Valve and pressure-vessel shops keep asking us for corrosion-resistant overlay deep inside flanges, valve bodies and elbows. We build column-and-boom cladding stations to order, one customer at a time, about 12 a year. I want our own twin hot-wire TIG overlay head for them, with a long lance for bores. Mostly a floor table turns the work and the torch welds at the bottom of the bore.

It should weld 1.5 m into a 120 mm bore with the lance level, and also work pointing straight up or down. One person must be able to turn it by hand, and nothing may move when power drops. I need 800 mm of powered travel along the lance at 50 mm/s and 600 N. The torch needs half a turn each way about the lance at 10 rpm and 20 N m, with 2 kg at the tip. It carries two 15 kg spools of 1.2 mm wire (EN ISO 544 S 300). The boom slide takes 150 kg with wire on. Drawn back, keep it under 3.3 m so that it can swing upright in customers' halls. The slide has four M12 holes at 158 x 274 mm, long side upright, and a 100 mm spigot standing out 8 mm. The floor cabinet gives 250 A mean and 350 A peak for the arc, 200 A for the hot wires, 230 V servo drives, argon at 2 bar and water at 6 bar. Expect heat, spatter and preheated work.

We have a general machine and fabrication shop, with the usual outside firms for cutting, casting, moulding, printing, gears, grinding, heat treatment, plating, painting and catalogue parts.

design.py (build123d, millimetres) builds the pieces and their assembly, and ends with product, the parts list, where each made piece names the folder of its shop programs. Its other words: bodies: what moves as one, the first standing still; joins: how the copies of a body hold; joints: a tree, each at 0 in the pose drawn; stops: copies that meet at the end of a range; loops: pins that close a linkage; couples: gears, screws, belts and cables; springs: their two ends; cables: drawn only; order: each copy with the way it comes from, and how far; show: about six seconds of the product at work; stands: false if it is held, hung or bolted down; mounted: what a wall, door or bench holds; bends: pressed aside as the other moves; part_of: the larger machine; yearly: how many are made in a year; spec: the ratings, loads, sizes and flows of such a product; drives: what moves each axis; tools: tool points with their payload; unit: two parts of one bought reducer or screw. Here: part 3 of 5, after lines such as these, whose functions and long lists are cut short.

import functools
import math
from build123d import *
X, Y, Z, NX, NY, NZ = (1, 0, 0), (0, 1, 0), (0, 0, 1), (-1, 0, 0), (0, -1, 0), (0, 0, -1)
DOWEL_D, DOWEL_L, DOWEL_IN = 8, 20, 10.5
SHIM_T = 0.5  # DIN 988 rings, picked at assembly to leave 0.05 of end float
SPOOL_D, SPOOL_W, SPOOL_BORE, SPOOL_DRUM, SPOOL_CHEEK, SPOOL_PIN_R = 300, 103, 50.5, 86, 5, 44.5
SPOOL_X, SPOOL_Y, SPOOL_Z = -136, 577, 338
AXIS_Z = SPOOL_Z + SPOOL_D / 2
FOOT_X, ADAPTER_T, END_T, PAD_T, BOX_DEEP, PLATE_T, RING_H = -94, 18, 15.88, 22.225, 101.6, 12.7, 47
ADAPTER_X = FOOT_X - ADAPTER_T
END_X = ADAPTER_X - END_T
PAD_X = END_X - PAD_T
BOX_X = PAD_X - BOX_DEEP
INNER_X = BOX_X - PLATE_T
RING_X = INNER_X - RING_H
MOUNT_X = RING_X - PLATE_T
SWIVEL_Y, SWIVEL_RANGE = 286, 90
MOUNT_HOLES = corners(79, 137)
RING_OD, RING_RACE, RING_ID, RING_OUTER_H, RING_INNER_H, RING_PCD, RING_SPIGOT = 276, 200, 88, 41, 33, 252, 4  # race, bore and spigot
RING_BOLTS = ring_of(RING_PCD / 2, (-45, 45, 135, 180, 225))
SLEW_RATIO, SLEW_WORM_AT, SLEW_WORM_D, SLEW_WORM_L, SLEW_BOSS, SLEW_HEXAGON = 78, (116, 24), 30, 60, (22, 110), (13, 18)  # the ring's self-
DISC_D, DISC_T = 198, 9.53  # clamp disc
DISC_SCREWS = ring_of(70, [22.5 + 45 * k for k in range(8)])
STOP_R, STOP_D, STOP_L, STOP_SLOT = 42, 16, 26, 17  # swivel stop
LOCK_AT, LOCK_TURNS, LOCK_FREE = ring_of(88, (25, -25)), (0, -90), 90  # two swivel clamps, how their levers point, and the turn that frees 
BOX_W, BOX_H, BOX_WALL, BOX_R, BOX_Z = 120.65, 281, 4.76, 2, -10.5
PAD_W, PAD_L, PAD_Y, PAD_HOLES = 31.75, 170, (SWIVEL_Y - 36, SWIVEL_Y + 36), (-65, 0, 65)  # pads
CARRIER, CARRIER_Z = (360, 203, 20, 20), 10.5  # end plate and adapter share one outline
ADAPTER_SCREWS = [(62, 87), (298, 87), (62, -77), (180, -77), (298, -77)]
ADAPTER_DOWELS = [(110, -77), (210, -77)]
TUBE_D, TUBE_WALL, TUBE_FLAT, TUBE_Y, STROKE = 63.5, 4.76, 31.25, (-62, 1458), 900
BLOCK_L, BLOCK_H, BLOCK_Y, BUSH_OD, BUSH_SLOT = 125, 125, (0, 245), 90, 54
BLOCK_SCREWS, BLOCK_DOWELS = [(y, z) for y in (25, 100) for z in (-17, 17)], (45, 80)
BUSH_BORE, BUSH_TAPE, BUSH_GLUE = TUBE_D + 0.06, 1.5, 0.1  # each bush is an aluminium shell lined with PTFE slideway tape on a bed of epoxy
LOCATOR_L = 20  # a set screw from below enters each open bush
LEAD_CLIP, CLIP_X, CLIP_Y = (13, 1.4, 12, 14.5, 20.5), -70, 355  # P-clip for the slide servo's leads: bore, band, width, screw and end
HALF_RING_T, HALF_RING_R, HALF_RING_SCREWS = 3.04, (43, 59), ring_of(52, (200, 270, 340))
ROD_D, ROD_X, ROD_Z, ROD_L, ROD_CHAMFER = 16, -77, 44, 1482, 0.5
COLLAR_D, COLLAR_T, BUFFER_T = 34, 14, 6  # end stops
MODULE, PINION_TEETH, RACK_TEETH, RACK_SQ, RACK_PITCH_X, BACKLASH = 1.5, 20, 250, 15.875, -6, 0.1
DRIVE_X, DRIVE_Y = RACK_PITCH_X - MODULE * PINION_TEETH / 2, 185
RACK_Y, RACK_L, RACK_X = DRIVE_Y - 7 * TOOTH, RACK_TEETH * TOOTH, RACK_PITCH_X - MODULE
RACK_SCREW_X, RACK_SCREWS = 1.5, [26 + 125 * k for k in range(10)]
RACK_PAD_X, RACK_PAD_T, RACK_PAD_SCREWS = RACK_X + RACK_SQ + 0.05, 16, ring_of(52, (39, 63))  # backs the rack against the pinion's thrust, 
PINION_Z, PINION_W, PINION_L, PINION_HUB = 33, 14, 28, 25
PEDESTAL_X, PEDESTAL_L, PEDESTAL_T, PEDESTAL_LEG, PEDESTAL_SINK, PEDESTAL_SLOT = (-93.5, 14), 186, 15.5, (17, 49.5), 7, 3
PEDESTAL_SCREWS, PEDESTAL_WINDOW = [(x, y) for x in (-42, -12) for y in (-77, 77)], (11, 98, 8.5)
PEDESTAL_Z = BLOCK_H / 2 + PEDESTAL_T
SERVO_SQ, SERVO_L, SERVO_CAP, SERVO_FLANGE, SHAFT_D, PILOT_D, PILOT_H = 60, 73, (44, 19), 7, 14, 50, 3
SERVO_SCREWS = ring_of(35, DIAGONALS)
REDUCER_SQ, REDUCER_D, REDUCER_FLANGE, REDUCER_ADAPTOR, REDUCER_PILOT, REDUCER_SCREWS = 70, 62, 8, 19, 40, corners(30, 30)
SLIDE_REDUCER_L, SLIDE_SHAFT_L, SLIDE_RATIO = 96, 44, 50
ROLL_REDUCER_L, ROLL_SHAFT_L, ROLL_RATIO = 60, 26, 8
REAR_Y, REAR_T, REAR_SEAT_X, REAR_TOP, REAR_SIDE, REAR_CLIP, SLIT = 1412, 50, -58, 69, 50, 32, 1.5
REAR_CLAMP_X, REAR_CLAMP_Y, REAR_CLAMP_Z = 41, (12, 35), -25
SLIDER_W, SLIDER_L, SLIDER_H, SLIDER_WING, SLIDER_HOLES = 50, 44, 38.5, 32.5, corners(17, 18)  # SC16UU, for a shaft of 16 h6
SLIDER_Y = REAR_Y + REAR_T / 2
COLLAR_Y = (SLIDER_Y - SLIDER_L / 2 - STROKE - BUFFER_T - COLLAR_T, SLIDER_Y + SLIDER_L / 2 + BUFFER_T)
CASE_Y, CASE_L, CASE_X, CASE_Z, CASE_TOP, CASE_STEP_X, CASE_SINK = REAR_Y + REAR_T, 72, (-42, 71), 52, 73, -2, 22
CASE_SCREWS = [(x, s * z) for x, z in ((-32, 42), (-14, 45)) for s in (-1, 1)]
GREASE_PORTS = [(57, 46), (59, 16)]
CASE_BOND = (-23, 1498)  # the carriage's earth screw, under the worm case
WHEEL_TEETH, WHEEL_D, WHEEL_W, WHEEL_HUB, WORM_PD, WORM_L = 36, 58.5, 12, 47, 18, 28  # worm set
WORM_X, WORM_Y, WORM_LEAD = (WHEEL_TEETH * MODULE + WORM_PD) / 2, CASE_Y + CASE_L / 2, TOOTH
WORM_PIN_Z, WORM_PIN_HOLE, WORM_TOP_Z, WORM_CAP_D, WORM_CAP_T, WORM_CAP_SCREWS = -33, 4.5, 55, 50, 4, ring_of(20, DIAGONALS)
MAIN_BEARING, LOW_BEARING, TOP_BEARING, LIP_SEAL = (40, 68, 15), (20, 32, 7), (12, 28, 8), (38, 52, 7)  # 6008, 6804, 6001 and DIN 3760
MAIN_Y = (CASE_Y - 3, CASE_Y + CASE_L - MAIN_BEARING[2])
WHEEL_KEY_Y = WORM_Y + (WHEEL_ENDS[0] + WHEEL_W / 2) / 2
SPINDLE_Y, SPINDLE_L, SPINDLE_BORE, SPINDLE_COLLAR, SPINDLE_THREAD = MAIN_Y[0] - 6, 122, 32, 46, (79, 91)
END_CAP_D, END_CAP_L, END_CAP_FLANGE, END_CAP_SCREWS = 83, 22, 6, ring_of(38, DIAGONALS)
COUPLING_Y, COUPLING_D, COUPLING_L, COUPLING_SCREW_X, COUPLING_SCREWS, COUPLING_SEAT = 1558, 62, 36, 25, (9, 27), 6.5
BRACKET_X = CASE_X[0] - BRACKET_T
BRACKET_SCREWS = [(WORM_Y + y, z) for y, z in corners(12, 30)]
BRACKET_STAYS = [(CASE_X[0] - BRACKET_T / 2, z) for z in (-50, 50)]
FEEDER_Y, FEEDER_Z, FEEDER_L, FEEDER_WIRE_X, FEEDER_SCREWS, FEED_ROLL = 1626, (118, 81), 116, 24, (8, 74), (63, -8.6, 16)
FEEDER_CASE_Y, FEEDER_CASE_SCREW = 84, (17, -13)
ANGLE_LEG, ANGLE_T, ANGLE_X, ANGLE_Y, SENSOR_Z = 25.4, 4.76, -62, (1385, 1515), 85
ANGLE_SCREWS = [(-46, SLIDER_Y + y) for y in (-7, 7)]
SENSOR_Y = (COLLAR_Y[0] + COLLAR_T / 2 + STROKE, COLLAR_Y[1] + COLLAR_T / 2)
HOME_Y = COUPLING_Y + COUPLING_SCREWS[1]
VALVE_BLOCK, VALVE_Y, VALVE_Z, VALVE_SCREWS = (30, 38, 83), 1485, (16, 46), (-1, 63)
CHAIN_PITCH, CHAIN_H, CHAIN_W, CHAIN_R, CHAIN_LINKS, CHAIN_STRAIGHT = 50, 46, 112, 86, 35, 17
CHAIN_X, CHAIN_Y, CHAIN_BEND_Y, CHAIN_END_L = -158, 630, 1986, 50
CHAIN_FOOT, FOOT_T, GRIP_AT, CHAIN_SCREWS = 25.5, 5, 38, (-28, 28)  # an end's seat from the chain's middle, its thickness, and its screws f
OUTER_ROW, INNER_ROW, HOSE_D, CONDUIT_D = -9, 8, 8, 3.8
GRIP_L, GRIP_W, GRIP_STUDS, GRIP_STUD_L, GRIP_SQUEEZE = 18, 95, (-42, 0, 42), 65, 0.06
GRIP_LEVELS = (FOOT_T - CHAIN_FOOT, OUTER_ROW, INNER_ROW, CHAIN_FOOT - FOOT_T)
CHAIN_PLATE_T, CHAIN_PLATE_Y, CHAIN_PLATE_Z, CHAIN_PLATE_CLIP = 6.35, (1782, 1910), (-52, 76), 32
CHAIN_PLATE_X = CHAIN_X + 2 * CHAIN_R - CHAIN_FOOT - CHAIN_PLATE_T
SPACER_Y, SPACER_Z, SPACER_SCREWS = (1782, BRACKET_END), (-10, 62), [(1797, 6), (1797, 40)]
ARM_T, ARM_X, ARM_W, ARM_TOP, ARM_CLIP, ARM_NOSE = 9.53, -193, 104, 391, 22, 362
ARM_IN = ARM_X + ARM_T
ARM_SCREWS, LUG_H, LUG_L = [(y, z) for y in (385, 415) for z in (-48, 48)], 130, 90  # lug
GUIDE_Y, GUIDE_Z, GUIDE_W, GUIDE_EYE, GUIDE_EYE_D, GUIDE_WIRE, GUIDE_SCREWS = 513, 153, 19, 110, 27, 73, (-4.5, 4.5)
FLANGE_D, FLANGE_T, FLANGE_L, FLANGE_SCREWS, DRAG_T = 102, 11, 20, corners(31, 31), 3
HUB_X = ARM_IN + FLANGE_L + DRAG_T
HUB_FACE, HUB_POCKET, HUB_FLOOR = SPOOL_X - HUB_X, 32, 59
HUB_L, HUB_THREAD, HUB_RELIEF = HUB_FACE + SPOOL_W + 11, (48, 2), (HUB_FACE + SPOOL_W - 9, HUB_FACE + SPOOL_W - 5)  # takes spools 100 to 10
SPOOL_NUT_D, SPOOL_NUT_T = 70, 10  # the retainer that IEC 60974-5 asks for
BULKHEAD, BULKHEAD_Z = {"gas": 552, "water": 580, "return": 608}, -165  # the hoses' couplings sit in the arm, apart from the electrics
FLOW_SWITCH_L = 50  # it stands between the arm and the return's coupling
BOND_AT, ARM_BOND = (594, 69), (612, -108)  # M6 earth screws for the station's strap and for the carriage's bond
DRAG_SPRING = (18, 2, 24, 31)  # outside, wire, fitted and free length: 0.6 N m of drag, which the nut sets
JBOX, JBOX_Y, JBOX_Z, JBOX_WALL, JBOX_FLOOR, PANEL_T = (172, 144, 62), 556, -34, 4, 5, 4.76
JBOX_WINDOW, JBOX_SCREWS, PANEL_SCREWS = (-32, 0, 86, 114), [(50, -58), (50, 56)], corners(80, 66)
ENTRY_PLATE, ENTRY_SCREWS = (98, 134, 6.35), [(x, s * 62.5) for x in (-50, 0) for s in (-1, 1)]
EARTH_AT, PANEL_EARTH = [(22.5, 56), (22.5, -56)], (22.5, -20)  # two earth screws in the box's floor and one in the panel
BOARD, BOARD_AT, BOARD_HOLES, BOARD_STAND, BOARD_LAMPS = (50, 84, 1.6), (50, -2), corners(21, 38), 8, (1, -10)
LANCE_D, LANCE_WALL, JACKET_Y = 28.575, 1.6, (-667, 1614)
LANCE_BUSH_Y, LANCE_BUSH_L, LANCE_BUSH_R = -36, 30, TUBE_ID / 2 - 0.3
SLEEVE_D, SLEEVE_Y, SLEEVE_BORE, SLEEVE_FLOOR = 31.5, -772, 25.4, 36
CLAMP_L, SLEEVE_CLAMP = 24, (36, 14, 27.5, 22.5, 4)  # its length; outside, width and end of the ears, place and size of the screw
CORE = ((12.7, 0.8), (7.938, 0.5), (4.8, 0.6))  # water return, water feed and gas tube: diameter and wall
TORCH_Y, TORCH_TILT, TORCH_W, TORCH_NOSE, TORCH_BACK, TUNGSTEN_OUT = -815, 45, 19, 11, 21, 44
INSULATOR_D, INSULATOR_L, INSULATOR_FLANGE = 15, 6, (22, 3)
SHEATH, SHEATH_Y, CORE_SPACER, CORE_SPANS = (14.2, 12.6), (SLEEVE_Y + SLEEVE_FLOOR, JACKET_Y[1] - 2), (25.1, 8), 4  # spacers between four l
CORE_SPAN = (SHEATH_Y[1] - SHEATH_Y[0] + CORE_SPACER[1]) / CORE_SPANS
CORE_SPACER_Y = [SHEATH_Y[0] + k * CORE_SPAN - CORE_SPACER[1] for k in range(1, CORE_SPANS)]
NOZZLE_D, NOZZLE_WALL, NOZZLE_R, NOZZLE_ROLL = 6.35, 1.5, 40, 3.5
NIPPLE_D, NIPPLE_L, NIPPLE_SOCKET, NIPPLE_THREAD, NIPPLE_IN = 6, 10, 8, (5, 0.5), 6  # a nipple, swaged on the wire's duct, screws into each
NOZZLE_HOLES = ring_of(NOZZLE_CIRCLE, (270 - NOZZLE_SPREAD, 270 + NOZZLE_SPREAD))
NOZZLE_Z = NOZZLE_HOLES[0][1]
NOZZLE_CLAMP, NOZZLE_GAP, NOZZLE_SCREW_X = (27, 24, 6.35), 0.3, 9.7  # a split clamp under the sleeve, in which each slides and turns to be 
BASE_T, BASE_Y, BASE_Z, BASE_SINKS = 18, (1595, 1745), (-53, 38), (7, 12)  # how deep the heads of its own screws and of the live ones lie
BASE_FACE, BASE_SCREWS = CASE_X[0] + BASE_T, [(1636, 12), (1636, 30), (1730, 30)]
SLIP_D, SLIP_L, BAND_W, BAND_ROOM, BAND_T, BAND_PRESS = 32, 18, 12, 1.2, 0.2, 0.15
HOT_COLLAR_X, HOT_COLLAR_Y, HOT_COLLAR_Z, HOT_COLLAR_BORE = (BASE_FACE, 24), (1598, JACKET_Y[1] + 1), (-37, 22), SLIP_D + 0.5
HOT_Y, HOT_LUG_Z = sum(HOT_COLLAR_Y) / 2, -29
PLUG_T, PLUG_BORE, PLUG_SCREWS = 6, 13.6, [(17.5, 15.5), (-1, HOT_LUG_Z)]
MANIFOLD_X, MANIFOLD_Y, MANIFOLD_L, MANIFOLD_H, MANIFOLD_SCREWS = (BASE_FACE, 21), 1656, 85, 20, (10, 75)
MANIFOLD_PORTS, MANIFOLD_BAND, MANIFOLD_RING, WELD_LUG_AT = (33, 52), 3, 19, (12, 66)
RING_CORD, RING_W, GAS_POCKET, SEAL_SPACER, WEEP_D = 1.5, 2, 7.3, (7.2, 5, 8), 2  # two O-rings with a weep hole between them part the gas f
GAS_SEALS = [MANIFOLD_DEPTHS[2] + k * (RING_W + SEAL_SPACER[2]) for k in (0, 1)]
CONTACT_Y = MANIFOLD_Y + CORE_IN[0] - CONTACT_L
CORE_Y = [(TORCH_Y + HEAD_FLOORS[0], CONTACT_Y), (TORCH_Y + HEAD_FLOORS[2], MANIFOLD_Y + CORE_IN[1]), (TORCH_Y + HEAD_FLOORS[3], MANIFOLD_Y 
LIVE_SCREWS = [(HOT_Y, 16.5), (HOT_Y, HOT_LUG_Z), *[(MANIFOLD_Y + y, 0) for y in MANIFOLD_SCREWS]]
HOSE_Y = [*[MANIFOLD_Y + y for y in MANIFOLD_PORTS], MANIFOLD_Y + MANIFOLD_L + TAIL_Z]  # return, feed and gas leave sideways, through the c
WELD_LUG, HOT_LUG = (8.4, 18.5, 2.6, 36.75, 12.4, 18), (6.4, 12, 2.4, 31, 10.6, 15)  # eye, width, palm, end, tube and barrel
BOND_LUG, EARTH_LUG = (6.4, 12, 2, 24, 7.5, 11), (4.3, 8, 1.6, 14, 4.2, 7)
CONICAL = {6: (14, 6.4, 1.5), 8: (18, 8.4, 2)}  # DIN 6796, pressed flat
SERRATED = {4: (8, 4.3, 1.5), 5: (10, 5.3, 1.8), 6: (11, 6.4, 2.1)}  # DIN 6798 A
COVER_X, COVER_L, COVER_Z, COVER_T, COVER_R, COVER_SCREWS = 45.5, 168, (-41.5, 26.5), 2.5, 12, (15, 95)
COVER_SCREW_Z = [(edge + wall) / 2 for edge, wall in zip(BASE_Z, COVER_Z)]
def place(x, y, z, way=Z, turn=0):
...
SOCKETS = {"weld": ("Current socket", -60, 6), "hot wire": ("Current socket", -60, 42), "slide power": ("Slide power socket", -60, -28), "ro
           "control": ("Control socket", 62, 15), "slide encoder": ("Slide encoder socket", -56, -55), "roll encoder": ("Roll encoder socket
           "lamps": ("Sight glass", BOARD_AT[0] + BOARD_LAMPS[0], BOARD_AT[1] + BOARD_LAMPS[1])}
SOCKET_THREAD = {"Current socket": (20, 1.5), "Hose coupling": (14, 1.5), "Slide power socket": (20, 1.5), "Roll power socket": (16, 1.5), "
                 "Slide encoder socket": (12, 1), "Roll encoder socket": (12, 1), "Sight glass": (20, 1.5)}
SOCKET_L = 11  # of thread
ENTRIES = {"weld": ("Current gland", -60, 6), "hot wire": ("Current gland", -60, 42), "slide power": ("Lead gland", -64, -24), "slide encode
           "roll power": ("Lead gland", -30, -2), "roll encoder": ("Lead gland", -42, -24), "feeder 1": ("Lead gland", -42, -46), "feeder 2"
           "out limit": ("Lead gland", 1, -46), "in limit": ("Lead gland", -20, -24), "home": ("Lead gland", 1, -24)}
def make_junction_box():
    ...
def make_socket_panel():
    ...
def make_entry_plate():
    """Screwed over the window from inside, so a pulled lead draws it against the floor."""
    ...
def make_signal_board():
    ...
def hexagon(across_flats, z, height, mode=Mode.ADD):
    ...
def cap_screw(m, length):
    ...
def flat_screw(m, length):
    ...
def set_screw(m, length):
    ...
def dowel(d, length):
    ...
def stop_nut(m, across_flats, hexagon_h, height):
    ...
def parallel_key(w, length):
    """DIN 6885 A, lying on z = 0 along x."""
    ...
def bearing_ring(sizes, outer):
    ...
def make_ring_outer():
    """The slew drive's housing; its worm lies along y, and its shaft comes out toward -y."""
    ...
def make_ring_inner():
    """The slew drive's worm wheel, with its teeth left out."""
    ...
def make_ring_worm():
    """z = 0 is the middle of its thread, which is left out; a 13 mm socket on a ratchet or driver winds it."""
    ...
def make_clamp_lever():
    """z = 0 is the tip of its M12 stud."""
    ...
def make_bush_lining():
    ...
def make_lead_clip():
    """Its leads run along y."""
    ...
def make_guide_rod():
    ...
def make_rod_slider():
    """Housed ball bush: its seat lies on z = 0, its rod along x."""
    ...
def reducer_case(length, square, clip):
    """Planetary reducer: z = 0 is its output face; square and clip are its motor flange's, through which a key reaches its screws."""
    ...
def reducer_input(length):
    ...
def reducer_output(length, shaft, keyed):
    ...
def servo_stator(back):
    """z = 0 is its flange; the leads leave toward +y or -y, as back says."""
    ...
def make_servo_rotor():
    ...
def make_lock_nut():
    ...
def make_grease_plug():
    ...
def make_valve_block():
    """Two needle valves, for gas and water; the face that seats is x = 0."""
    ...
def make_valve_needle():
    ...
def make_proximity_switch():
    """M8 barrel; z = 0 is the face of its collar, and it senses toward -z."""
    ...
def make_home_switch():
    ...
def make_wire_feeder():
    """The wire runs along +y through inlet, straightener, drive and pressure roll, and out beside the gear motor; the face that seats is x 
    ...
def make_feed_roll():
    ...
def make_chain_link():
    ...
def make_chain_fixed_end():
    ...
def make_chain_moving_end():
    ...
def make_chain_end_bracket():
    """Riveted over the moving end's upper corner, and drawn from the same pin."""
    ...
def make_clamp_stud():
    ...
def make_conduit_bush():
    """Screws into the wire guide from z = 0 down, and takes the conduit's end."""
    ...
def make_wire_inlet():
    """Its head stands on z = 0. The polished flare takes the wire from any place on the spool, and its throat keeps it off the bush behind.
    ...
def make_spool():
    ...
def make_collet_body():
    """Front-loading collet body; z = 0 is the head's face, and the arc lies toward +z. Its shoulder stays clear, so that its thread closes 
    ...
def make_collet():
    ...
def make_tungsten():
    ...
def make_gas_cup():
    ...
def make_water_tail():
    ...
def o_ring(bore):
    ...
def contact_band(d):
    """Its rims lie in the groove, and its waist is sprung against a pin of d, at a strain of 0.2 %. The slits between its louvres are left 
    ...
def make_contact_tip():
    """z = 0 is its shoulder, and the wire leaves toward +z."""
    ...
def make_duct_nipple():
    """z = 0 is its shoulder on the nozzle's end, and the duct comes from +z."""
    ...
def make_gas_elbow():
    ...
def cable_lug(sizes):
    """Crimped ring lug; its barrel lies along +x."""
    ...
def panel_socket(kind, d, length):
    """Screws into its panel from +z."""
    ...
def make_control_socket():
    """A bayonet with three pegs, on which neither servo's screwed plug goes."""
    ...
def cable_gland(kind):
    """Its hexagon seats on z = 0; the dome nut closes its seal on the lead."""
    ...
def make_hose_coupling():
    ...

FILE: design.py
def make_gas_coupling():
    """The gas hose's union nut screws onto its end; the water hoses' quick plugs don't fit it."""
    m = SOCKET_THREAD["Hose coupling"][0]
    with BuildPart() as part:
        revolve(half_section([(0, -14), (m / 2 - 2, -14), (m / 2 - 2, -SOCKET_L), (m / 2, -SOCKET_L, 0.5), (m / 2, 0), (9.5, 0), (9.5, 7, 1), (6.58, 7), (6.58, 19, 1), (0, 19)]), Axis.Z)
        hole([(0, 0, 19)], NZ, HOSE_D - 2, 33)
    return part.part


def make_flow_switch():
    """Screws into the arm as a coupling does, and takes the return's coupling in its outer end; its plug points away from the other hoses."""
    m = SOCKET_THREAD["Hose coupling"][0]
    with BuildPart() as part:
        revolve(half_section([(0, -14), (m / 2 - 2, -14), (m / 2 - 2, -SOCKET_L), (m / 2, -SOCKET_L, 0.5), (m / 2, 0), (0, 0)]), Axis.Z)
        hexagon(24, 0, FLOW_SWITCH_L)
        boss([(0, 0, 22)], X, 14, 17)
        boss([(0, 0, 22)], X, 8, 26)
        hole([(0, 0, FLOW_SWITCH_L)], NZ, m, 15)
        hole([(0, 0, FLOW_SWITCH_L)], NZ, HOSE_D - 2, FLOW_SWITCH_L + 14)
    return part.part


def make_socket_nut():
    with BuildPart() as part:
        hexagon(24, 0, 5)
        hole([(0, 0, 0)], Z, SOCKET_THREAD["Current socket"][0], 5)
    return part.part


def make_board_standoff():
    with BuildPart() as part:
        hexagon(5.5, 0, BOARD_STAND)
        boss([(0, 0, 0)], NZ, 3, 4.5)
        hole([(0, 0, BOARD_STAND)], NZ, 3, 6)
    return part.part


# ---------------------------------------------------------------- the chain's path

def chain_pins(bend_y):
    """(x, y) of every pin when the bend begins at bend_y."""
    straight = bend_y - CHAIN_Y

    def spot(s):
        turn = min(max(s - straight, 0) / CHAIN_R, math.pi)
        return (CHAIN_X + CHAIN_R * (1 - math.cos(turn)), CHAIN_Y + min(s, straight) + CHAIN_R * math.sin(turn) - max(s - straight - math.pi * CHAIN_R, 0))

    pins, run = [spot(0)], 0
    for _ in range(CHAIN_LINKS):
        step = CHAIN_PITCH
        for _ in range(6):
            step += CHAIN_PITCH - math.dist(spot(run + step), pins[-1])
        run += step
        pins.append(spot(run))
    return pins


def chain_headings(pins):
    """How far each link is turned about z from +y."""
    return [(270 - math.degrees(math.atan2(b[0] - a[0], b[1] - a[1]))) % 360 - 270 for a, b in zip(pins, pins[1:])]


CHAIN_PINS = chain_pins(CHAIN_BEND_Y)
CHAIN_HEADINGS = chain_headings(CHAIN_PINS)


def chain_pose(extension):
    bend_y = CHAIN_BEND_Y - extension / 2
    for _ in range(4):
        bend_y += (CHAIN_PINS[-1][1] - extension - chain_pins(bend_y)[-1][1]) / 2
    now = chain_headings(chain_pins(bend_y))
    return {f"chain {k}": round(now[k] - now[k - 1] - CHAIN_HEADINGS[k] + CHAIN_HEADINGS[k - 1], 3) for k in range(1, CHAIN_LINKS - 2)}


def both(piece, x, y, z, way=Z, turn=0):
    """One copy above the lance and one below."""
    return [place(x, y, s * z, way, turn) * piece for s in (1, -1)]


def in_box(x, y, z):
    """A point of the junction box, in the head."""
    return (ARM_X - z, JBOX_Y + x, JBOX_Z - y)


def sockets(kind, piece):
    return [place(*in_box(x, y, JBOX[2] + PANEL_T), NX) * piece for name, x, y in SOCKETS.values() if name == kind]


def glands(kind):
    piece = cable_gland(kind)
    return [place(*in_box(x, y, JBOX_FLOOR), X) * piece for name, x, y in ENTRIES.values() if name == kind]


def stacked(seats, piece, height=0):
    """A copy at a height over each seat."""
    return [at * Pos(0, 0, height) * piece for at in seats]


DISC_X = RING_X + RING_INNER_H
SLEW_WORM = (RING_X + SLEW_WORM_AT[1], SWIVEL_Y + SLEW_WORM_AT[0], 0)
BLOCK_END = BLOCK_Y[1] + BLOCK_L
SLIDE_SERVO_Z, ROLL_SERVO_Z = PEDESTAL_Z + SLIDE_REDUCER_L, -CASE_Z - ROLL_REDUCER_L
NOSE = (0, TORCH_Y + along_torch(TORCH_NOSE)[1], along_torch(TORCH_NOSE)[2])
ARC = (0, TORCH_Y + along_torch(TORCH_NOSE + TUNGSTEN_OUT)[1], along_torch(TORCH_NOSE + TUNGSTEN_OUT)[2])
SPRING_X = HUB_X + HUB_FLOOR + 2.5

CHAIN_ENDS = [place(CHAIN_X, CHAIN_Y - GRIP_AT, 0), place(CHAIN_PINS[-1][0], CHAIN_PINS[-1][1] - GRIP_AT, 0, Z, 180)]
GRIP_SEATS = [place(x + GRIP_LEVELS[3], y - GRIP_AT, z, X) for x, y in (CHAIN_PINS[0], CHAIN_PINS[-1]) for z in GRIP_STUDS]
HOT_SEAT, WELD_SEAT = [place(HOT_COLLAR_X[1], HOT_Y, HOT_LUG_Z, X)], [place(WELD_LUG_AT[0], MANIFOLD_Y + WELD_LUG_AT[1], -MANIFOLD_H / 2, NZ, -90)]
BOND_SEATS = [place(ARM_IN, *ARM_BOND, X, 180), place(*CASE_BOND, -CASE_Z, NZ, -90)]
EARTH_SEATS = [place(*in_box(*EARTH_AT[0], JBOX_FLOOR), NX, -90), place(*in_box(*EARTH_AT[1], JBOX_FLOOR), NX, 90), place(*in_box(*PANEL_EARTH, JBOX[2]), X, -90)]
BOX_SEATS, PANEL_SEATS = ([place(*in_box(x, y, z), NX) for x, y in spots] for spots, z in ((JBOX_SCREWS, JBOX_FLOOR), (PANEL_SCREWS, JBOX[2] + PANEL_T)))
NOZZLES = [Pos(x, SLEEVE_Y + SLEEVE_FLOOR - NIPPLE_L, AXIS_Z + z) * Rot(0, math.copysign(NOZZLE_ROLL, x), 0) * Plane(Vector(), NY, X).location for x, z in NOZZLE_HOLES]
NOZZLE_LINE = nozzle_line()

if __name__ == "__main__":
    open_bush, half_ring, collar, buffer, link, nozzle = make_open_bush(), make_half_ring(), make_stop_collar(), make_buffer_ring(), make_chain_link(), make_wire_nozzle()
    box_cap, box_pad, rotor, insulator, feeder, feed_roll = make_box_cap(), make_box_pad(), make_servo_rotor(), make_spindle_insulator(), make_wire_feeder(), make_feed_roll()
    main_outer, main_inner, grease_plug, switch = bearing_ring(MAIN_BEARING, True), bearing_ring(MAIN_BEARING, False), make_grease_plug(), make_proximity_switch()
    lever, needle, water_tail, standoff, conduit_bush = make_clamp_lever(), make_valve_needle(), make_water_tail(), make_board_standoff(), make_conduit_bush()
    lining, inlet, wire_guide, core_spacer, seal_spacer = make_bush_lining(), make_wire_inlet(), make_wire_guide(), make_core_spacer(), make_seal_spacer()
    sheath, gas_ring = plain_tube(*SHEATH, CORE_SPAN - CORE_SPACER[1]), o_ring(4.5)
    assembly = Compound(children=[
        place(MOUNT_X, SWIVEL_Y, 0, X) * make_outer_plate(),  # Outer plate-1
        *[place(RING_X, SWIVEL_Y + y, z, X) * cap_screw(12, 25) for y, z in MOUNT_HOLES],  # Mount bolt
        place(RING_X, SWIVEL_Y, 0, X) * make_ring_inner(),  # Slewing inner ring-1
        place(RING_X, SWIVEL_Y, 0, X) * make_ring_outer(),  # Slewing outer ring-1
        place(*SLEW_WORM, NZ) * make_ring_worm(),  # Slewing worm-1
        place(DISC_X, SWIVEL_Y, 0, X) * make_clamp_disc(),  # Clamp disc-1
        *[place(DISC_X + DISC_T, SWIVEL_Y + y, z, X) * flat_screw(8, 55) for y, z in DISC_SCREWS],  # Disc screw
        place(INNER_X, SWIVEL_Y, 0, X) * make_inner_plate(),  # Inner plate-1
        place(BOX_X, SWIVEL_Y, STOP_R, NX) * dowel(STOP_D, STOP_L),  # Stop pin-1
        *[place(BOX_X, SWIVEL_Y + y, z, X) * cap_screw(12, 30) for y, z in RING_BOLTS],  # Ring bolt
        *[place(DISC_X + DISC_T, SWIVEL_Y + y, z, X, turn) * lever for (y, z), turn in zip(LOCK_AT, LOCK_TURNS)],  # Clamp lever
        place(BOX_X + BOX_DEEP / 2, SWIVEL_Y, BOX_Z) * make_spacer_box(),  # Spacer box-1
        *[place(BOX_X + BOX_DEEP / 2, SWIVEL_Y, z) * box_cap for z in (BOX_Z + BOX_H / 2 - BOX_WALL, BOX_Z - BOX_H / 2)],  # Box cap
        *[place(PAD_X, y, CARRIER_Z, X) * box_pad for y in PAD_Y],  # Box pad
        place(ARM_IN, SWIVEL_Y + BOX_W / 2, 0, X) * make_arm_lug(),  # Arm lug-1
        place(END_X, 0, 0, X) * make_end_plate(),  # End plate-1
        *[place(ADAPTER_X - 10.5, y, CARRIER_Z + z, X) * cap_screw(10, 20) for y in PAD_Y for z in PAD_HOLES],  # Pad screw
        *[place(ADAPTER_X - DOWEL_L / 2, y, z, X) * dowel(DOWEL_D, DOWEL_L) for y, z in ADAPTER_DOWELS],  # Adapter dowel
        place(ADAPTER_X, 0, 0, X) * make_adapter_plate(),  # Adapter plate-1
        *[place(FOOT_X, y, z, X) * cap_screw(8, 30) for y, z in ADAPTER_SCREWS],  # Adapter screw
        place(0, BLOCK_Y[0], 0) * make_front_block(),  # Front block-1
        place(0, BLOCK_Y[1], 0) * make_second_block(),  # Second block-1
        *[place(FOOT_X - DOWEL_L / 2, start + y, 0, X) * dowel(DOWEL_D, DOWEL_L) for start in BLOCK_Y for y in BLOCK_DOWELS],  # Block dowel
        *[place(ADAPTER_X + 10.5, start + y, z, NX) * cap_screw(10, 25) for start in BLOCK_Y for y, z in BLOCK_SCREWS],  # Block screw
        *[place(0, start, 0, Y) * open_bush for start in BLOCK_Y],  # Open bush
        *[place(0, start, 0, Y) * lining for start in BLOCK_Y],  # Bush lining
        *[place(0, start + BLOCK_L / 2, -BLOCK_H / 2, NZ) * set_screw(6, LOCATOR_L) for start in BLOCK_Y],  # Locating screw
        place(CLIP_X, CLIP_Y, BLOCK_H / 2) * make_lead_clip(),  # Lead clip-1
        place(CLIP_X + LEAD_CLIP[3], CLIP_Y, BLOCK_H / 2 + 2 * LEAD_CLIP[1]) * cap_screw(5, 10),  # Clip screw-1
        *[at * half_ring for at in (place(0, 0, 0, NY), place(0, BLOCK_END, 0, Y, 180))],  # Half ring
        *[place(x, y, z, way) * flat_screw(3, 10) for y, way in ((-HALF_RING_T, NY), (BLOCK_END + HALF_RING_T, Y)) for x, z in HALF_RING_SCREWS],  # Half ring screw
        *both(make_guide_rod(), ROD_X, 0, ROD_Z, Y),  # Guide rod
        *[place(ROD_X, DRIVE_Y + y, s * (ROD_Z + ROD_D / 2 + 8), (0, 0, s)) * set_screw(8, 8) for s in (1, -1) for _, y in PEDESTAL_SCREWS[:2]],  # Rod screw
        *[place(ROD_X, y, s * ROD_Z, Y, -90 * s) * collar for y in COLLAR_Y for s in (1, -1)],  # Stop collar
        *[place(ROD_X, y, s * ROD_Z, Y) * buffer for y in (COLLAR_Y[0] + COLLAR_T, COLLAR_Y[1] - BUFFER_T) for s in (1, -1)],  # Buffer ring
        *[place(ROD_X, y + COLLAR_T / 2, ROD_Z + ROD_D / 2 + 30) * cap_screw(6, 30) for y in COLLAR_Y],  # Dog screw
        *[place(ROD_X, y + COLLAR_T / 2, -ROD_Z - ROD_D / 2 - 8, NZ) * set_screw(6, 8) for y in COLLAR_Y],  # Collar screw
        place(0, DRIVE_Y, BLOCK_H / 2) * make_pedestal(),  # Pedestal-1
        *[place(x, DRIVE_Y + y, PEDESTAL_Z - PEDESTAL_SINK) * cap_screw(5, 16) for x, y in PEDESTAL_SCREWS],  # Pedestal screw
        place(DRIVE_X, DRIVE_Y, PEDESTAL_Z) * reducer_case(SLIDE_REDUCER_L, REDUCER_D, 6),  # Slide reducer-1
        place(DRIVE_X, DRIVE_Y, PEDESTAL_Z) * reducer_input(SLIDE_REDUCER_L),  # Slide reducer sun-1
        place(DRIVE_X, DRIVE_Y, PEDESTAL_Z) * reducer_output(SLIDE_REDUCER_L, SLIDE_SHAFT_L, True),  # Slide reducer shaft-1
        *[place(DRIVE_X + x, DRIVE_Y + y, PEDESTAL_Z + REDUCER_FLANGE) * cap_screw(5, 25) for x, y in REDUCER_SCREWS],  # Slide reducer screw
        place(DRIVE_X, DRIVE_Y, SLIDE_SERVO_Z) * servo_stator(1),  # Slide servo-1
        place(DRIVE_X, DRIVE_Y, SLIDE_SERVO_Z) * rotor,  # Slide servo rotor-1
        *[place(DRIVE_X + x, DRIVE_Y + y, SLIDE_SERVO_Z + SERVO_FLANGE) * cap_screw(5, 16) for x, y in SERVO_SCREWS],  # Slide servo screw
        place(DRIVE_X, DRIVE_Y, PINION_Z) * make_pinion(),  # Pinion-1
        place(DRIVE_X + SHAFT_D / 2 - 3, DRIVE_Y, PEDESTAL_Z - SLIDE_SHAFT_L + 14, X, 90) * parallel_key(5, 20),  # Pinion key-1
        place(DRIVE_X - SHAFT_D / 2 - 5, DRIVE_Y, PINION_Z + PINION_L - 7, NX) * set_screw(5, 5),  # Pinion screw-1
        place(0, 0, 0) * make_guide_tube(),  # Guide tube-1
        place(RACK_X, RACK_Y, TUBE_FLAT) * make_rack(),  # Rack-1
        *[place(RACK_SCREW_X, RACK_Y + y, TUBE_FLAT + RACK_SQ) * flat_screw(4, 20) for y in RACK_SCREWS],  # Rack screw
        place(0, BLOCK_END, 0) * make_rack_pad(),  # Rack pad-1
        *[place(x, BLOCK_END + RACK_PAD_T, z, Y) * cap_screw(5, 25) for x, z in RACK_PAD_SCREWS],  # Rack pad screw
        place(0, LANCE_BUSH_Y, 0, Y) * make_lance_bush(),  # Lance bush-1
        place(-TUBE_D / 2, LANCE_BUSH_Y + LANCE_BUSH_L / 2, 0, NX) * set_screw(4, 8),  # Bush screw-1
        place(0, REAR_Y, 0) * make_rear_block(),  # Rear block-1
        *[place(REAR_CLAMP_X, REAR_Y + y, REAR_CLAMP_Z, NZ) * cap_screw(6, 40) for y in REAR_CLAMP_Y],  # Tube clamp screw
        *both(make_rod_slider(), REAR_SEAT_X, SLIDER_Y, ROD_Z, NX),  # Rod slider
        *[place(REAR_SEAT_X - SLIDER_WING, SLIDER_Y + y, s * ROD_Z + z, NX) * cap_screw(4, 40) for s in (1, -1) for y, z in SLIDER_HOLES],  # Slider screw
        place(ANGLE_X, ANGLE_Y[0], REAR_TOP) * make_sensor_bracket(),  # Sensor bracket-1
        *[place(x, y, REAR_TOP + ANGLE_T) * cap_screw(4, 12) for x, y in ANGLE_SCREWS],  # Sensor bracket screw
        *[place(ANGLE_X + ANGLE_T, y, SENSOR_Z, X) * switch for y in SENSOR_Y],  # Limit switch
        place(0, CASE_Y, 0) * make_worm_case(),  # Worm case-1
        *[place(x, CASE_Y + CASE_L - CASE_SINK, z, Y) * cap_screw(5, 60) for x, z in CASE_SCREWS],  # Case screw
        *[place(x, CASE_Y, z, NY) * grease_plug for x, z in GREASE_PORTS],  # Grease plug
        *[place(CASE_X[1], WORM_Y, z, X) * set_screw(5, 5) for _, z in GREASE_PORTS],  # Cross hole plug
        place(WORM_X, WORM_Y, 0, Z, 180) * make_worm(),  # Worm-1
        place(WORM_X - 10, WORM_Y, WORM_PIN_Z, X) * dowel(4, 20),  # Worm pin-1
        place(WORM_X, WORM_Y, PILOT_H - CASE_Z) * bearing_ring(LOW_BEARING, True),  # Lower bearing outer-1
        place(WORM_X, WORM_Y, PILOT_H - CASE_Z) * bearing_ring(LOW_BEARING, False),  # Lower bearing inner-1
        place(WORM_X, WORM_Y, WORM_TOP_Z) * bearing_ring(TOP_BEARING, True),  # Upper bearing outer-1
        place(WORM_X, WORM_Y, WORM_TOP_Z) * bearing_ring(TOP_BEARING, False),  # Upper bearing inner-1
        place(WORM_X, WORM_Y, WORM_TOP_Z + TOP_BEARING[2]) * plain_tube(TOP_BEARING[1] - 0.1, 20, SHIM_T),  # Worm shim-1
        place(WORM_X, WORM_Y, CASE_TOP - WORM_CAP_T + 0.5) * make_worm_cap(),  # Worm cap-1
        *[place(WORM_X + x, WORM_Y + y, CASE_TOP + 0.5) * flat_screw(3, 10) for x, y in WORM_CAP_SCREWS],  # Worm cap screw
        place(WORM_X, WORM_Y, -CASE_Z, NZ) * reducer_case(ROLL_REDUCER_L, REDUCER_SQ, 4),  # Roll reducer-1
        place(WORM_X, WORM_Y, -CASE_Z, NZ) * reducer_input(ROLL_REDUCER_L),  # Roll reducer sun-1
        place(WORM_X, WORM_Y, -CASE_Z, NZ) * reducer_output(ROLL_REDUCER_L, ROLL_SHAFT_L, False),  # Roll reducer shaft-1
        *[place(WORM_X + x, WORM_Y + y, -CASE_Z - REDUCER_FLANGE, NZ) * cap_screw(5, 16) for x, y in REDUCER_SCREWS],  # Roll reducer screw
        place(WORM_X, WORM_Y, ROLL_SERVO_Z, NZ) * servo_stator(-1),  # Roll servo-1
        place(WORM_X, WORM_Y, ROLL_SERVO_Z, NZ) * rotor,  # Roll servo rotor-1
        *[place(WORM_X + x, WORM_Y + y, ROLL_SERVO_Z - SERVO_FLANGE, NZ) * cap_screw(5, 16) for x, y in SERVO_SCREWS],  # Roll servo screw
        place(0, SPINDLE_Y, 0, Y) * make_spindle(),  # Spindle-1
        *[place(0, y, 0, Y) * insulator for y in (SPINDLE_Y, SPINDLE_Y + SPINDLE_L - 24)],  # Spindle insulator
        *[place(0, y, 0, Y) * main_outer for y in MAIN_Y],  # Spindle bearing outer
        *[place(0, y, 0, Y) * main_inner for y in MAIN_Y],  # Spindle bearing inner
        place(0, MAIN_Y[0], 0, NY) * plain_tube(MAIN_BEARING[1] - 0.1, 55, SHIM_T),  # Spindle shim-1
        place(0, WORM_Y, 0, Y) * make_worm_wheel(),  # Worm wheel-1
        place(MAIN_BEARING[0] / 2 - 2.5, WHEEL_KEY_Y, 0, X) * parallel_key(4, 20),  # Wheel key-1
        place(0, WORM_Y + WHEEL_W / 2, 0, Y) * make_wheel_spacer(),  # Wheel spacer-1
        place(0, CASE_Y + CASE_L, 0, Y) * make_lock_nut(),  # Spindle nut-1
        place(0, CASE_Y + CASE_L, 0, Y) * make_spindle_cap(),  # Spindle cap-1
        place(0, CASE_Y + CASE_L + END_CAP_L - LIP_SEAL[2] - 1, 0, Y) * plain_tube(LIP_SEAL[1], LIP_SEAL[0], LIP_SEAL[2]),  # Lip seal-1
        *[place(x, CASE_Y + CASE_L + END_CAP_FLANGE, z, Y) * cap_screw(4, 12) for x, z in END_CAP_SCREWS],  # Spindle cap screw
        place(0, COUPLING_Y, 0, Y) * make_lance_coupling(),  # Lance coupling-1
        *[place(COUPLING_SCREW_X, COUPLING_Y + y, -COUPLING_SEAT, NZ) * cap_screw(5, 20) for y in COUPLING_SCREWS],  # Coupling screw
        *[place(COUPLING_SCREW_X, COUPLING_Y + y, COUPLING_SEAT) * stop_nut(5, 8, 4.7, 6.2) for y in COUPLING_SCREWS],  # Coupling nut
        place(-COUPLING_D / 2, HOME_Y, 0, NX) * cap_screw(5, 10),  # Home flag-1
        place(CASE_X[1], VALVE_Y, 0) * make_valve_block(),  # Valve block-1
        *[place(CASE_X[1] + VALVE_BLOCK[0], VALVE_Y, z, X) * needle for z in VALVE_Z],  # Valve needle
        *[place(CASE_X[1] + VALVE_BLOCK[0] - 8, VALVE_Y, z, X) * cap_screw(5, 30) for z in VALVE_SCREWS],  # Valve screw
        place(BRACKET_X, CASE_Y, 0, X) * make_carriage_plate(),  # Carriage plate-1
        *[place(BRACKET_X, y, z, NX) * cap_screw(6, 25) for y, z in BRACKET_SCREWS],  # Carriage plate screw
        *[place(x, REAR_Y + 6, z, NY) * cap_screw(5, 55) for x, z in BRACKET_STAYS],  # Stay screw
        place(BRACKET_X, HOME_Y, 0, NX) * make_home_switch(),  # Home switch-1
        *[place(CASE_X[0], FEEDER_Y, z) * feeder for z in FEEDER_Z],  # Wire feeder
        *[place(CASE_X[0], FEEDER_Y + FEED_ROLL[0], z + FEED_ROLL[1], X) * feed_roll for z in FEEDER_Z],  # Feed roll
        *[place(CASE_X[0] + 8, FEEDER_Y + y, z, X) * cap_screw(5, 20) for z in FEEDER_Z for y in FEEDER_SCREWS],  # Feeder screw
        *[place(CASE_X[0] + FEEDER_CASE_SCREW[0], FEEDER_Y + FEEDER_CASE_Y, z + FEEDER_CASE_SCREW[1], NY) * cap_screw(4, 10) for z in FEEDER_Z],  # Feeder case screw
        place(CASE_X[0], SPACER_Y[0], 0, X) * make_chain_spacer(),  # Chain spacer-1
        place(CHAIN_PLATE_X, CHAIN_PLATE_Y[0], 0, X) * make_chain_plate(),  # Chain plate-1
        *[place(BRACKET_X, y, z, NX) * flat_screw(6, 45) for y, z in SPACER_SCREWS],  # Spacer screw
        place(CHAIN_X, CHAIN_Y - CHAIN_PITCH, 0) * make_chain_fixed_end(),  # Chain fixed end-1
        *[place(x, y, 0, Z, turn) * link for (x, y), turn in zip(CHAIN_PINS, CHAIN_HEADINGS)],  # Chain link
        place(*CHAIN_PINS[-1], 0, Z, 180) * make_chain_moving_end(),  # Chain moving end-1
        place(*CHAIN_PINS[-1], 0, Z, 180) * make_chain_end_bracket(),  # Chain end bracket-1
        *stacked(CHAIN_ENDS, make_outer_clamp_bar()),  # Outer clamp bar
        *stacked(CHAIN_ENDS, make_middle_clamp_bar()),  # Middle clamp bar
        *stacked(CHAIN_ENDS, make_inner_clamp_bar()),  # Inner clamp bar
        *stacked(GRIP_SEATS, make_clamp_stud(), 10),  # Clamp stud
        *stacked(GRIP_SEATS, plain_tube(10, 5.3, 1)),  # Clamp washer
        *stacked(GRIP_SEATS, stop_nut(5, 8, 4.7, 6.2), 1),  # Clamp nut
        *[place(CHAIN_X + GRIP_LEVELS[0], CHAIN_Y - GRIP_AT, z, X) * flat_screw(5, 12) for z in CHAIN_SCREWS],  # Fixed end screw
        *[place(CHAIN_PINS[-1][0] - GRIP_LEVELS[3], CHAIN_PINS[-1][1] - GRIP_AT, z, X) * flat_screw(5, 12) for z in CHAIN_SCREWS],  # Moving end screw
        place(ARM_X, SPOOL_Y, 0, X) * make_spool_arm(),  # Spool arm-1
        *[place(ARM_IN + PLATE_T, y, z, X) * cap_screw(8, 25) for y, z in ARM_SCREWS],  # Arm screw
        *[place(ARM_IN, GUIDE_Y, s * GUIDE_Z, (0, -s, 0)) * wire_guide for s in (1, -1)],  # Wire guide
        *[place(ARM_IN + GUIDE_WIRE, GUIDE_Y, s * (GUIDE_Z + GUIDE_W / 2), (0, 0, s)) * inlet for s in (1, -1)],  # Wire inlet
        *[place(ARM_IN + GUIDE_WIRE, GUIDE_Y, s * (GUIDE_Z - GUIDE_W / 2), (0, 0, -s)) * conduit_bush for s in (1, -1)],  # Conduit bush
        *[place(ARM_X, GUIDE_Y, s * GUIDE_Z + z, NX) * cap_screw(4, 16) for s in (1, -1) for z in GUIDE_SCREWS],  # Guide screw
        *both(make_axle_flange(), ARM_IN, SPOOL_Y, SPOOL_Z, X),  # Axle flange
        *both(make_spool_axle(), ARM_IN, SPOOL_Y, SPOOL_Z, X),  # Spool axle
        *[place(ARM_X, SPOOL_Y + y, s * SPOOL_Z + z, NX) * cap_screw(6, 20) for s in (1, -1) for y, z in FLANGE_SCREWS],  # Flange screw
        *both(make_drag_washer(), HUB_X - DRAG_T, SPOOL_Y, SPOOL_Z, X),  # Drag washer
        *both(make_spool_hub(), HUB_X, SPOOL_Y, SPOOL_Z, X),  # Spool hub
        *both(cap_screw(4, 10), SPOOL_X, SPOOL_Y + SPOOL_PIN_R, SPOOL_Z, X),  # Drive screw
        *both(plain_tube(30, 10.5, 2.5), HUB_X + HUB_FLOOR, SPOOL_Y, SPOOL_Z, X),  # Thrust washer
        *both(make_drag_spring(), SPRING_X, SPOOL_Y, SPOOL_Z, X),  # Drag spring
        *both(plain_tube(20, 10.5, 2), SPRING_X + DRAG_SPRING[2], SPOOL_Y, SPOOL_Z, X),  # Spring washer
        *both(stop_nut(10, 16, 8.4, 11.4), SPRING_X + DRAG_SPRING[2] + 2, SPOOL_Y, SPOOL_Z, X),  # Drag nut
        *both(make_spool(), SPOOL_X, SPOOL_Y, SPOOL_Z, X),  # Spool
        *both(make_spool_nut(), SPOOL_X + SPOOL_W, SPOOL_Y, SPOOL_Z, X),  # Spool nut
        place(0, JACKET_Y[0], 0, Y) * make_lance_jacket(),  # Lance jacket-1
        place(0, SLEEVE_Y, 0, Y) * make_end_sleeve(),  # End sleeve-1
        place(0, JACKET_Y[0] - CLAMP_L / 2, 0, Y) * make_sleeve_clamp(),  # Sleeve clamp-1
        place(-SLEEVE_CLAMP[1] / 2, JACKET_Y[0], -SLEEVE_CLAMP[3], NX) * cap_screw(4, 14),  # Sleeve clamp screw-1
        place(0, SLEEVE_Y, 0, Y) * make_neck_insulator(),  # Neck insulator-1
        place(0, SLEEVE_Y + INSULATOR_L, 0, Y) * plain_tube(INSULATOR_D - 0.08, CORE[0][0] + 0.1, SLEEVE_FLOOR - INSULATOR_L),  # Heat bush-1
        *[spot * nozzle for spot in NOZZLES],  # Wire nozzle
        *[spot * Plane(Vector(), Y, NX).location * make_duct_nipple() for spot in NOZZLES],  # Duct nipple
        *[spot * Plane(NOZZLE_LINE @ 1, Z, NOZZLE_LINE % 1).location * Rot(0, 0, 90) * make_contact_tip() for spot in NOZZLES],  # Contact tip
        place(0, SLEEVE_Y, NOZZLE_Z) * make_nozzle_clamp(),  # Nozzle clamp-1
        *[place(s * NOZZLE_SCREW_X, SLEEVE_Y + NOZZLE_CLAMP[1] / 2, NOZZLE_Z - NOZZLE_GAP - NOZZLE_CLAMP[2], NZ) * flat_screw(3, 16) for s in (-1, 1)],  # Nozzle screw
        place(0, CORE_Y[0][0], 0, Y) * make_return_tube(),  # Return tube-1
        place(0, CORE_Y[1][0], 0, Y) * make_feed_tube(),  # Feed tube-1
        place(0, CORE_Y[2][0], 0, Y) * make_gas_tube(),  # Gas tube-1
        *[place(0, SHEATH_Y[0] + k * CORE_SPAN, 0, Y) * sheath for k in range(CORE_SPANS)],  # Core sheath
        *[place(0, y, 0, Y) * core_spacer for y in CORE_SPACER_Y],  # Core spacer
        place(0, CONTACT_Y, 0, Y) * make_contact_pin(),  # Contact pin-1

        place(0, TORCH_Y, 0) * make_torch_head(),  # Torch head-1
        place(*NOSE, TORCH_WAY) * make_collet_body(),  # Collet body-1
        place(*NOSE, TORCH_WAY) * make_collet(),  # Collet-1
        place(*NOSE, TORCH_WAY) * make_tungsten(),  # Tungsten-1
        place(*NOSE, TORCH_WAY) * plain_tube(TORCH_W, 12.1, 1.2),  # Cup gasket-1
        place(*NOSE, TORCH_WAY) * make_gas_cup(),  # Gas cup-1
        place(0, JACKET_Y[1] - SLIP_L, 0, Y) * make_slip_sleeve(),  # Slip sleeve-1
        place(CASE_X[0], BASE_Y[0], 0, X) * make_terminal_base(),  # Terminal base-1
        *[place(BASE_FACE - BASE_SINKS[0], y, z, X) * cap_screw(5, 20) for y, z in BASE_SCREWS],  # Base screw
        *[place(CASE_X[0] + BASE_SINKS[1], y, z, NX) * cap_screw(5, 16) for y, z in LIVE_SCREWS],  # Terminal screw
        place(0, HOT_COLLAR_Y[0], 0) * make_hot_wire_collar(),  # Hot wire collar-1
        place(0, HOT_Y, 0, Y) * contact_band(SLIP_D),  # Hot wire band-1
        *stacked(HOT_SEAT, cable_lug(HOT_LUG)),  # Hot wire lug
        *stacked(HOT_SEAT, plain_tube(*CONICAL[6]), HOT_LUG[2]),  # Hot wire washer
        *stacked(HOT_SEAT, cap_screw(6, 16), HOT_LUG[2] + CONICAL[6][2]),  # Hot wire screw
        place(0, HOT_COLLAR_Y[1], 0) * make_core_plug(),  # Core plug-1
        *[place(x, HOT_COLLAR_Y[1] + PLUG_T, z, Y) * cap_screw(4, 14) for x, z in PLUG_SCREWS],  # Plug screw
        place(0, MANIFOLD_Y, 0) * make_manifold(),  # Manifold-1
        place(0, MANIFOLD_Y + MANIFOLD_BAND + BAND_W / 2, 0, Y) * contact_band(CORE[0][0]),  # Weld band-1
        place(0, MANIFOLD_Y + MANIFOLD_RING + RING_W / 2, 0, Y) * o_ring(12.5),  # Core ring-1
        *[place(0, MANIFOLD_Y + y + RING_W / 2, 0, Y) * gas_ring for y in GAS_SEALS],  # Gas ring
        *[place(0, MANIFOLD_Y + y + RING_W, 0, Y) * seal_spacer for y in GAS_SEALS],  # Seal spacer
        *[place(MANIFOLD_X[1], y, 0, X) * water_tail for y in HOSE_Y[:2]],  # Water tail
        place(0, MANIFOLD_Y + MANIFOLD_L, 0, Y) * make_gas_elbow(),  # Gas elbow-1
        *stacked(WELD_SEAT, cable_lug(WELD_LUG)),  # Weld lug
        *stacked(WELD_SEAT, plain_tube(*CONICAL[8]), WELD_LUG[2]),  # Weld lug washer
        *stacked(WELD_SEAT, cap_screw(8, 16), WELD_LUG[2] + CONICAL[8][2]),  # Weld lug screw
        place(0, BASE_Y[0], 0) * make_lower_cover(),  # Lower cover-1
        place(0, BASE_Y[0], 0) * make_upper_cover(),  # Upper cover-1
        *[place(BASE_FACE + COVER_T, BASE_Y[0] + y, z, X) * cap_screw(4, 12) for y in COVER_SCREWS for z in COVER_SCREW_Z],  # Cover screw
        *stacked(BOND_SEATS, cable_lug(BOND_LUG)),  # Bond lug
        *stacked(BOND_SEATS, plain_tube(*SERRATED[6]), BOND_LUG[2]),  # Bond lug washer
        *stacked(BOND_SEATS, cap_screw(6, 12), BOND_LUG[2] + SERRATED[6][2]),  # Bond lug screw
        place(*in_box(0, 0, 0), NX) * make_junction_box(),  # Junction box-1
        *stacked(BOX_SEATS, plain_tube(*SERRATED[5])),  # Box washer
        *stacked(BOX_SEATS, cap_screw(5, 16), SERRATED[5][2]),  # Box screw
        *stacked(EARTH_SEATS, cable_lug(EARTH_LUG)),  # Earth lug
        *stacked(EARTH_SEATS, plain_tube(*SERRATED[4]), EARTH_LUG[2]),  # Earth washer
        *stacked(EARTH_SEATS, cap_screw(4, 8), EARTH_LUG[2] + SERRATED[4][2]),  # Earth screw
        place(*in_box(0, 0, JBOX_FLOOR), NX) * make_entry_plate(),  # Entry plate-1
        *[place(*in_box(x, y, JBOX_FLOOR + ENTRY_PLATE[2]), NX) * cap_screw(4, 12) for x, y in ENTRY_SCREWS],  # Entry screw
        *glands("Current gland"),  # Current gland
        *glands("Lead gland"),  # Lead gland
        *[place(*in_box(BOARD_AT[0] + x, BOARD_AT[1] + y, JBOX_FLOOR), NX) * standoff for x, y in BOARD_HOLES],  # Board standoff
        place(*in_box(*BOARD_AT, JBOX_FLOOR + BOARD_STAND), NX) * make_signal_board(),  # Signal board-1
        *[place(*in_box(BOARD_AT[0] + x, BOARD_AT[1] + y, JBOX_FLOOR + BOARD_STAND + BOARD[2]), NX) * cap_screw(3, 6) for x, y in BOARD_HOLES],  # Board screw
        place(*in_box(0, 0, JBOX[2]), NX) * make_socket_panel(),  # Socket panel-1
        *stacked(PANEL_SEATS, plain_tube(*SERRATED[4])),  # Panel washer
        *stacked(PANEL_SEATS, cap_screw(4, 12), SERRATED[4][2]),  # Panel screw
        *sockets("Current socket", panel_socket("Current socket", 30, 24)),  # Current socket
        *[place(*in_box(x, y, JBOX[2]), X) * make_socket_nut() for kind, x, y in SOCKETS.values() if kind == "Current socket"],  # Socket nut
        place(ARM_X, BULKHEAD["return"], BULKHEAD_Z, NX) * make_flow_switch(),  # Flow switch-1
        *[place(ARM_X - out, BULKHEAD[name], BULKHEAD_Z, NX) * make_hose_coupling() for name, out in (("water", 0), ("return", FLOW_SWITCH_L))],  # Hose coupling
        place(ARM_X, BULKHEAD["gas"], BULKHEAD_Z, NX) * make_gas_coupling(),  # Gas coupling-1
        place(ARM_X, *BOND_AT, NX) * plain_tube(*SERRATED[6]),  # Bond washer-1
        place(ARM_X - SERRATED[6][2], *BOND_AT, NX) * cap_screw(6, 12),  # Bond screw-1
        *sockets("Slide power socket", panel_socket("Slide power socket", 26, 22)),  # Slide power socket
        *sockets("Roll power socket", panel_socket("Roll power socket", 20, 19)),  # Roll power socket
        *sockets("Control socket", make_control_socket()),  # Control socket
        *sockets("Slide encoder socket", panel_socket("Slide encoder socket", 16, 12)),  # Slide encoder socket
        *sockets("Roll encoder socket", panel_socket("Roll encoder socket", 16, 12)),  # Roll encoder socket
        *sockets("Sight glass", panel_socket("Sight glass", 24, 7)),  # Sight glass
    ])


# ---------------------------------------------------------------- the product

STEEL, ALU, BRASS, LAMINATE, STAINLESS = "mild steel S235", "aluminium 6061-T6", "brass C360", "phenolic laminate", "stainless steel 303"
ORANGE, GREY, TAN, BLACK, NICKEL, SILVER = "#d08c2c paint", "#8c8c88 anodised aluminium", "#b8aa8c anodised aluminium", "#1c1c1c anodised aluminium", "#b4a482 nickel", "#d8d8d4 silver"
PIECES, COUNT, BODIES = {}, {}, {"base": []}


def every(name):
    return [f"{name}-{k + 1}" for k in range(COUNT[name])]


def enter(name, body, count, entry):
    """A body's name with {} gives each copy a body of its own; a list names each copy's."""
    PIECES[name], COUNT[name] = entry, count
    for k, copy in enumerate(every(name)):
        BODIES.setdefault(body[k] if isinstance(body, list) else body.format(k + 1), []).append(copy)


def made(name, body, count, material, finish, **more):
    enter(name, body, count, {"folder": name.lower().replace(" ", "_"), "material": material, "finish": finish, **more})


def bought(name, body, count, what, material=None, finish=None, grams=None, **more):
    enter(name, body, count, {k: v for k, v in {"bought": what, "material": material, "finish": finish, "grams": grams, **more}.items() if v})


def thread(male, d, pitch, start, end, at=(0, 0)):
    return {"male": male, "d": d, "pitch": pitch, "from": [*at, start], "to": [*at, end]}


def servo_taps(length):
    return [thread(False, 5, 0.8, length, length - 12, at) for at in SERVO_SCREWS]


SLEWING = f"slew drive 276 x 47: self-locking worm gearbox {SLEW_RATIO}:1 in a sealed four-point ring, aluminium housing, 600 N m, holds 2000 N m, hexagon 13 for winding by hand"
SLIDE_SERVO = "AC servo motor 60 mm, 230 V 400 W, 1.27 N m, 3000 rpm, 17-bit absolute encoder, thermal protector, 24 V spring brake"
ROLL_SERVO = "AC servo motor 60 mm, 230 V 200 W, 0.64 N m, 3000 rpm, 17-bit absolute encoder, thermal protector"
SLIDE_REDUCER = f"planetary reducer 62 mm, {SLIDE_RATIO}:1, 44 N m, keyed shaft {SHAFT_D} x {SLIDE_SHAFT_L}"
ROLL_REDUCER = f"planetary reducer 62 mm, {ROLL_RATIO}:1, 18 N m, shaft {SHAFT_D} x {ROLL_SHAFT_L} ordered with a cross hole"
FEEDER = "wire feed unit with straightener, insulated wire path, liner clamps and gear motor, 24 V 60 W, 0.3 to 15.25 m/min, wire 1.2 and 1.6"
CHAIN = "energy chain 46 x 112, pitch 50, radius 86"
VALVES = "twin needle valve block for gas and water, 10 bar, tails with union nuts for hose 8 x 6"
MAIN = "ball bearing 6008-2RS, 40 x 68 x 15"

made("Outer plate", "base", 1, STEEL, ORANGE)
made("Clamp disc", "base", 1, "steel C45", "blackened steel")
for name, count in (("Inner plate", 1), ("Spacer box", 1), ("Box cap", 2), ("Box pad", 2), ("Arm lug", 1), ("End plate", 1)):
    made(name, "frame", count, STEEL, ORANGE)
for name in ("Adapter plate", "Front block", "Second block", "Pedestal", "Junction box", "Socket panel"):
    made(name, "frame", 1, ALU, GREY)
made("Half ring", "frame", 2, ALU, "#b9bac4 anodised aluminium")
made("Open bush", "frame", 2, ALU, GREY)
made("Rack pad", "frame", 1, "phosphor bronze", "bronze")
made("Stop collar", "frame", 4, "free-cutting steel 11SMnPb30", "blackened steel")
made("Buffer ring", "frame", 4, "rubber NBR", "black rubber")
made("Spool arm", "frame", 1, ALU, TAN)
made("Wire guide", "frame", 2, ALU, TAN)
made("Axle flange", "frame", 2, ALU, GREY)
made("Spool axle", "frame", 2, STAINLESS, "stainless steel")
made("Drag washer", "frame", 2, "cork", "cork")
made("Drag spring", "frame", 2, "spring steel", "steel")
made("Entry plate", "frame", 1, ALU, "aluminium")
for name in ("Outer clamp bar", "Middle clamp bar", "Inner clamp bar"):
    made(name, ["frame", "carriage"], 2, LAMINATE, "black plastic")
made("Signal board", "frame", 1, "FR4", "green plastic")
made("Spool hub", "spool {}", 2, "acetal (POM)", "#303030 plastic", threads=[thread(True, *HUB_THREAD, HUB_L, HUB_RELIEF[1])])
made("Spool nut", "spool {}", 2, ALU, BLACK, threads=[thread(False, *HUB_THREAD, 0, SPOOL_NUT_T)])
made("Pinion", "pinion", 1, "alloy steel 42CrMo4", "blackened steel")
made("Guide tube", "carriage", 1, "structural steel S355", "#9a9a96 chrome")
made("Rack", "carriage", 1, "steel C45", "steel")
made("Lance bush", "carriage", 1, "PEEK", "#b8a684 plastic")
for name in ("Rear block", "Sensor bracket", "Carriage plate", "Chain spacer"):
    made(name, "carriage", 1, ALU, TAN)
for name, finish in (("Chain plate", GREY), ("Worm case", BLACK), ("Worm cap", GREY), ("Spindle cap", BLACK)):
    made(name, "carriage", 1, ALU, finish)
made("Worm", "worm", 1, "alloy steel 42CrMo4", "steel")
made("Wheel spacer", "lance", 1, "free-cutting steel 11SMnPb30", "steel")
made("Spindle", "lance", 1, "steel C45", "steel")
made("Spindle insulator", "lance", 2, LAMINATE, "#7a4420 plastic")
for name, body, count in (("Lance coupling", "lance", 1), ("Neck insulator", "lance", 1), ("Core spacer", "lance", len(CORE_SPACER_Y)), ("Core plug", "carriage", 1)):
    made(name, body, count, LAMINATE, "#b0601e plastic")
made("Lance jacket", "lance", 1, "brass C260", "#b4a482 brass")
for name, finish in (("End sleeve", NICKEL), ("Sleeve clamp", NICKEL), ("Nozzle clamp", NICKEL), ("Slip sleeve", SILVER)):
    made(name, "lance", 1, BRASS, finish)
for name, count in (("Return tube", 1), ("Feed tube", 1), ("Gas tube", 1), ("Wire nozzle", 2), ("Torch head", 1)):
    made(name, "lance", count, "copper", "copper")
made("Contact pin", "lance", 1, "copper", SILVER)
for name, count, finish in (("Hot wire collar", 1, SILVER), ("Manifold", 1, SILVER), ("Seal spacer", 2, "brass")):
    made(name, "carriage", count, BRASS, finish)
made("Terminal base", "carriage", 1, LAMINATE, "#a89468 plastic")
for name in ("Lower cover", "Upper cover"):
    made(name, "carriage", 1, "ABS V0", "black plastic")

bought("Mount bolt", "base", 4, "ISO4762 M12x25", finish="stainless steel", hosted=True)
bought("Slewing inner ring", "base", 1, SLEWING, ALU, GREY, 3000)
bought("Slewing outer ring", "frame", 1, SLEWING, ALU, GREY, 3300, threads=[thread(False, 12, 1.75, RING_H, RING_H - 24, at) for at in RING_BOLTS])
bought("Slewing worm", "swivel worm", 1, SLEWING, "alloy steel 42CrMo4", "steel", 480)
bought("Clamp lever", "clamp lever {}", 2, "adjustable hand lever 80, stud 12 x 25 with thrust pad", "steel C45", "black paint", 135, threads=[thread(True, 12, 1.75, 25, 0)])
bought("Bush lining", "frame", 2, f"PTFE slideway tape {BUSH_TAPE} x {BLOCK_L}, glass-filled, etched on one side", "PTFE", "#3c3c38 plastic", 72, flexible=True)
bought("Guide rod", "frame", 2, f"precision linear shaft {ROD_D} h6, hardened and ground, cut to {ROD_L} and chamfered", "hardened shaft steel", "steel", 2340)
bought("Stop pin", "frame", 1, "hardened dowel pin 16 m6 x 26, steel, ISO 8734", "bearing steel 100Cr6", "steel", 41)
bought("Lead clip", "frame", 1, "nylon P-clip 13 mm, 12 wide, M5, black", "PA6", "black plastic", 1.43)
bought("Rod slider", "carriage", 2, "linear ball bearing block SC16UU for shaft 16, 50 x 44 x 38.5, 774 N", ALU, "#a8abb8 anodised aluminium", 200)
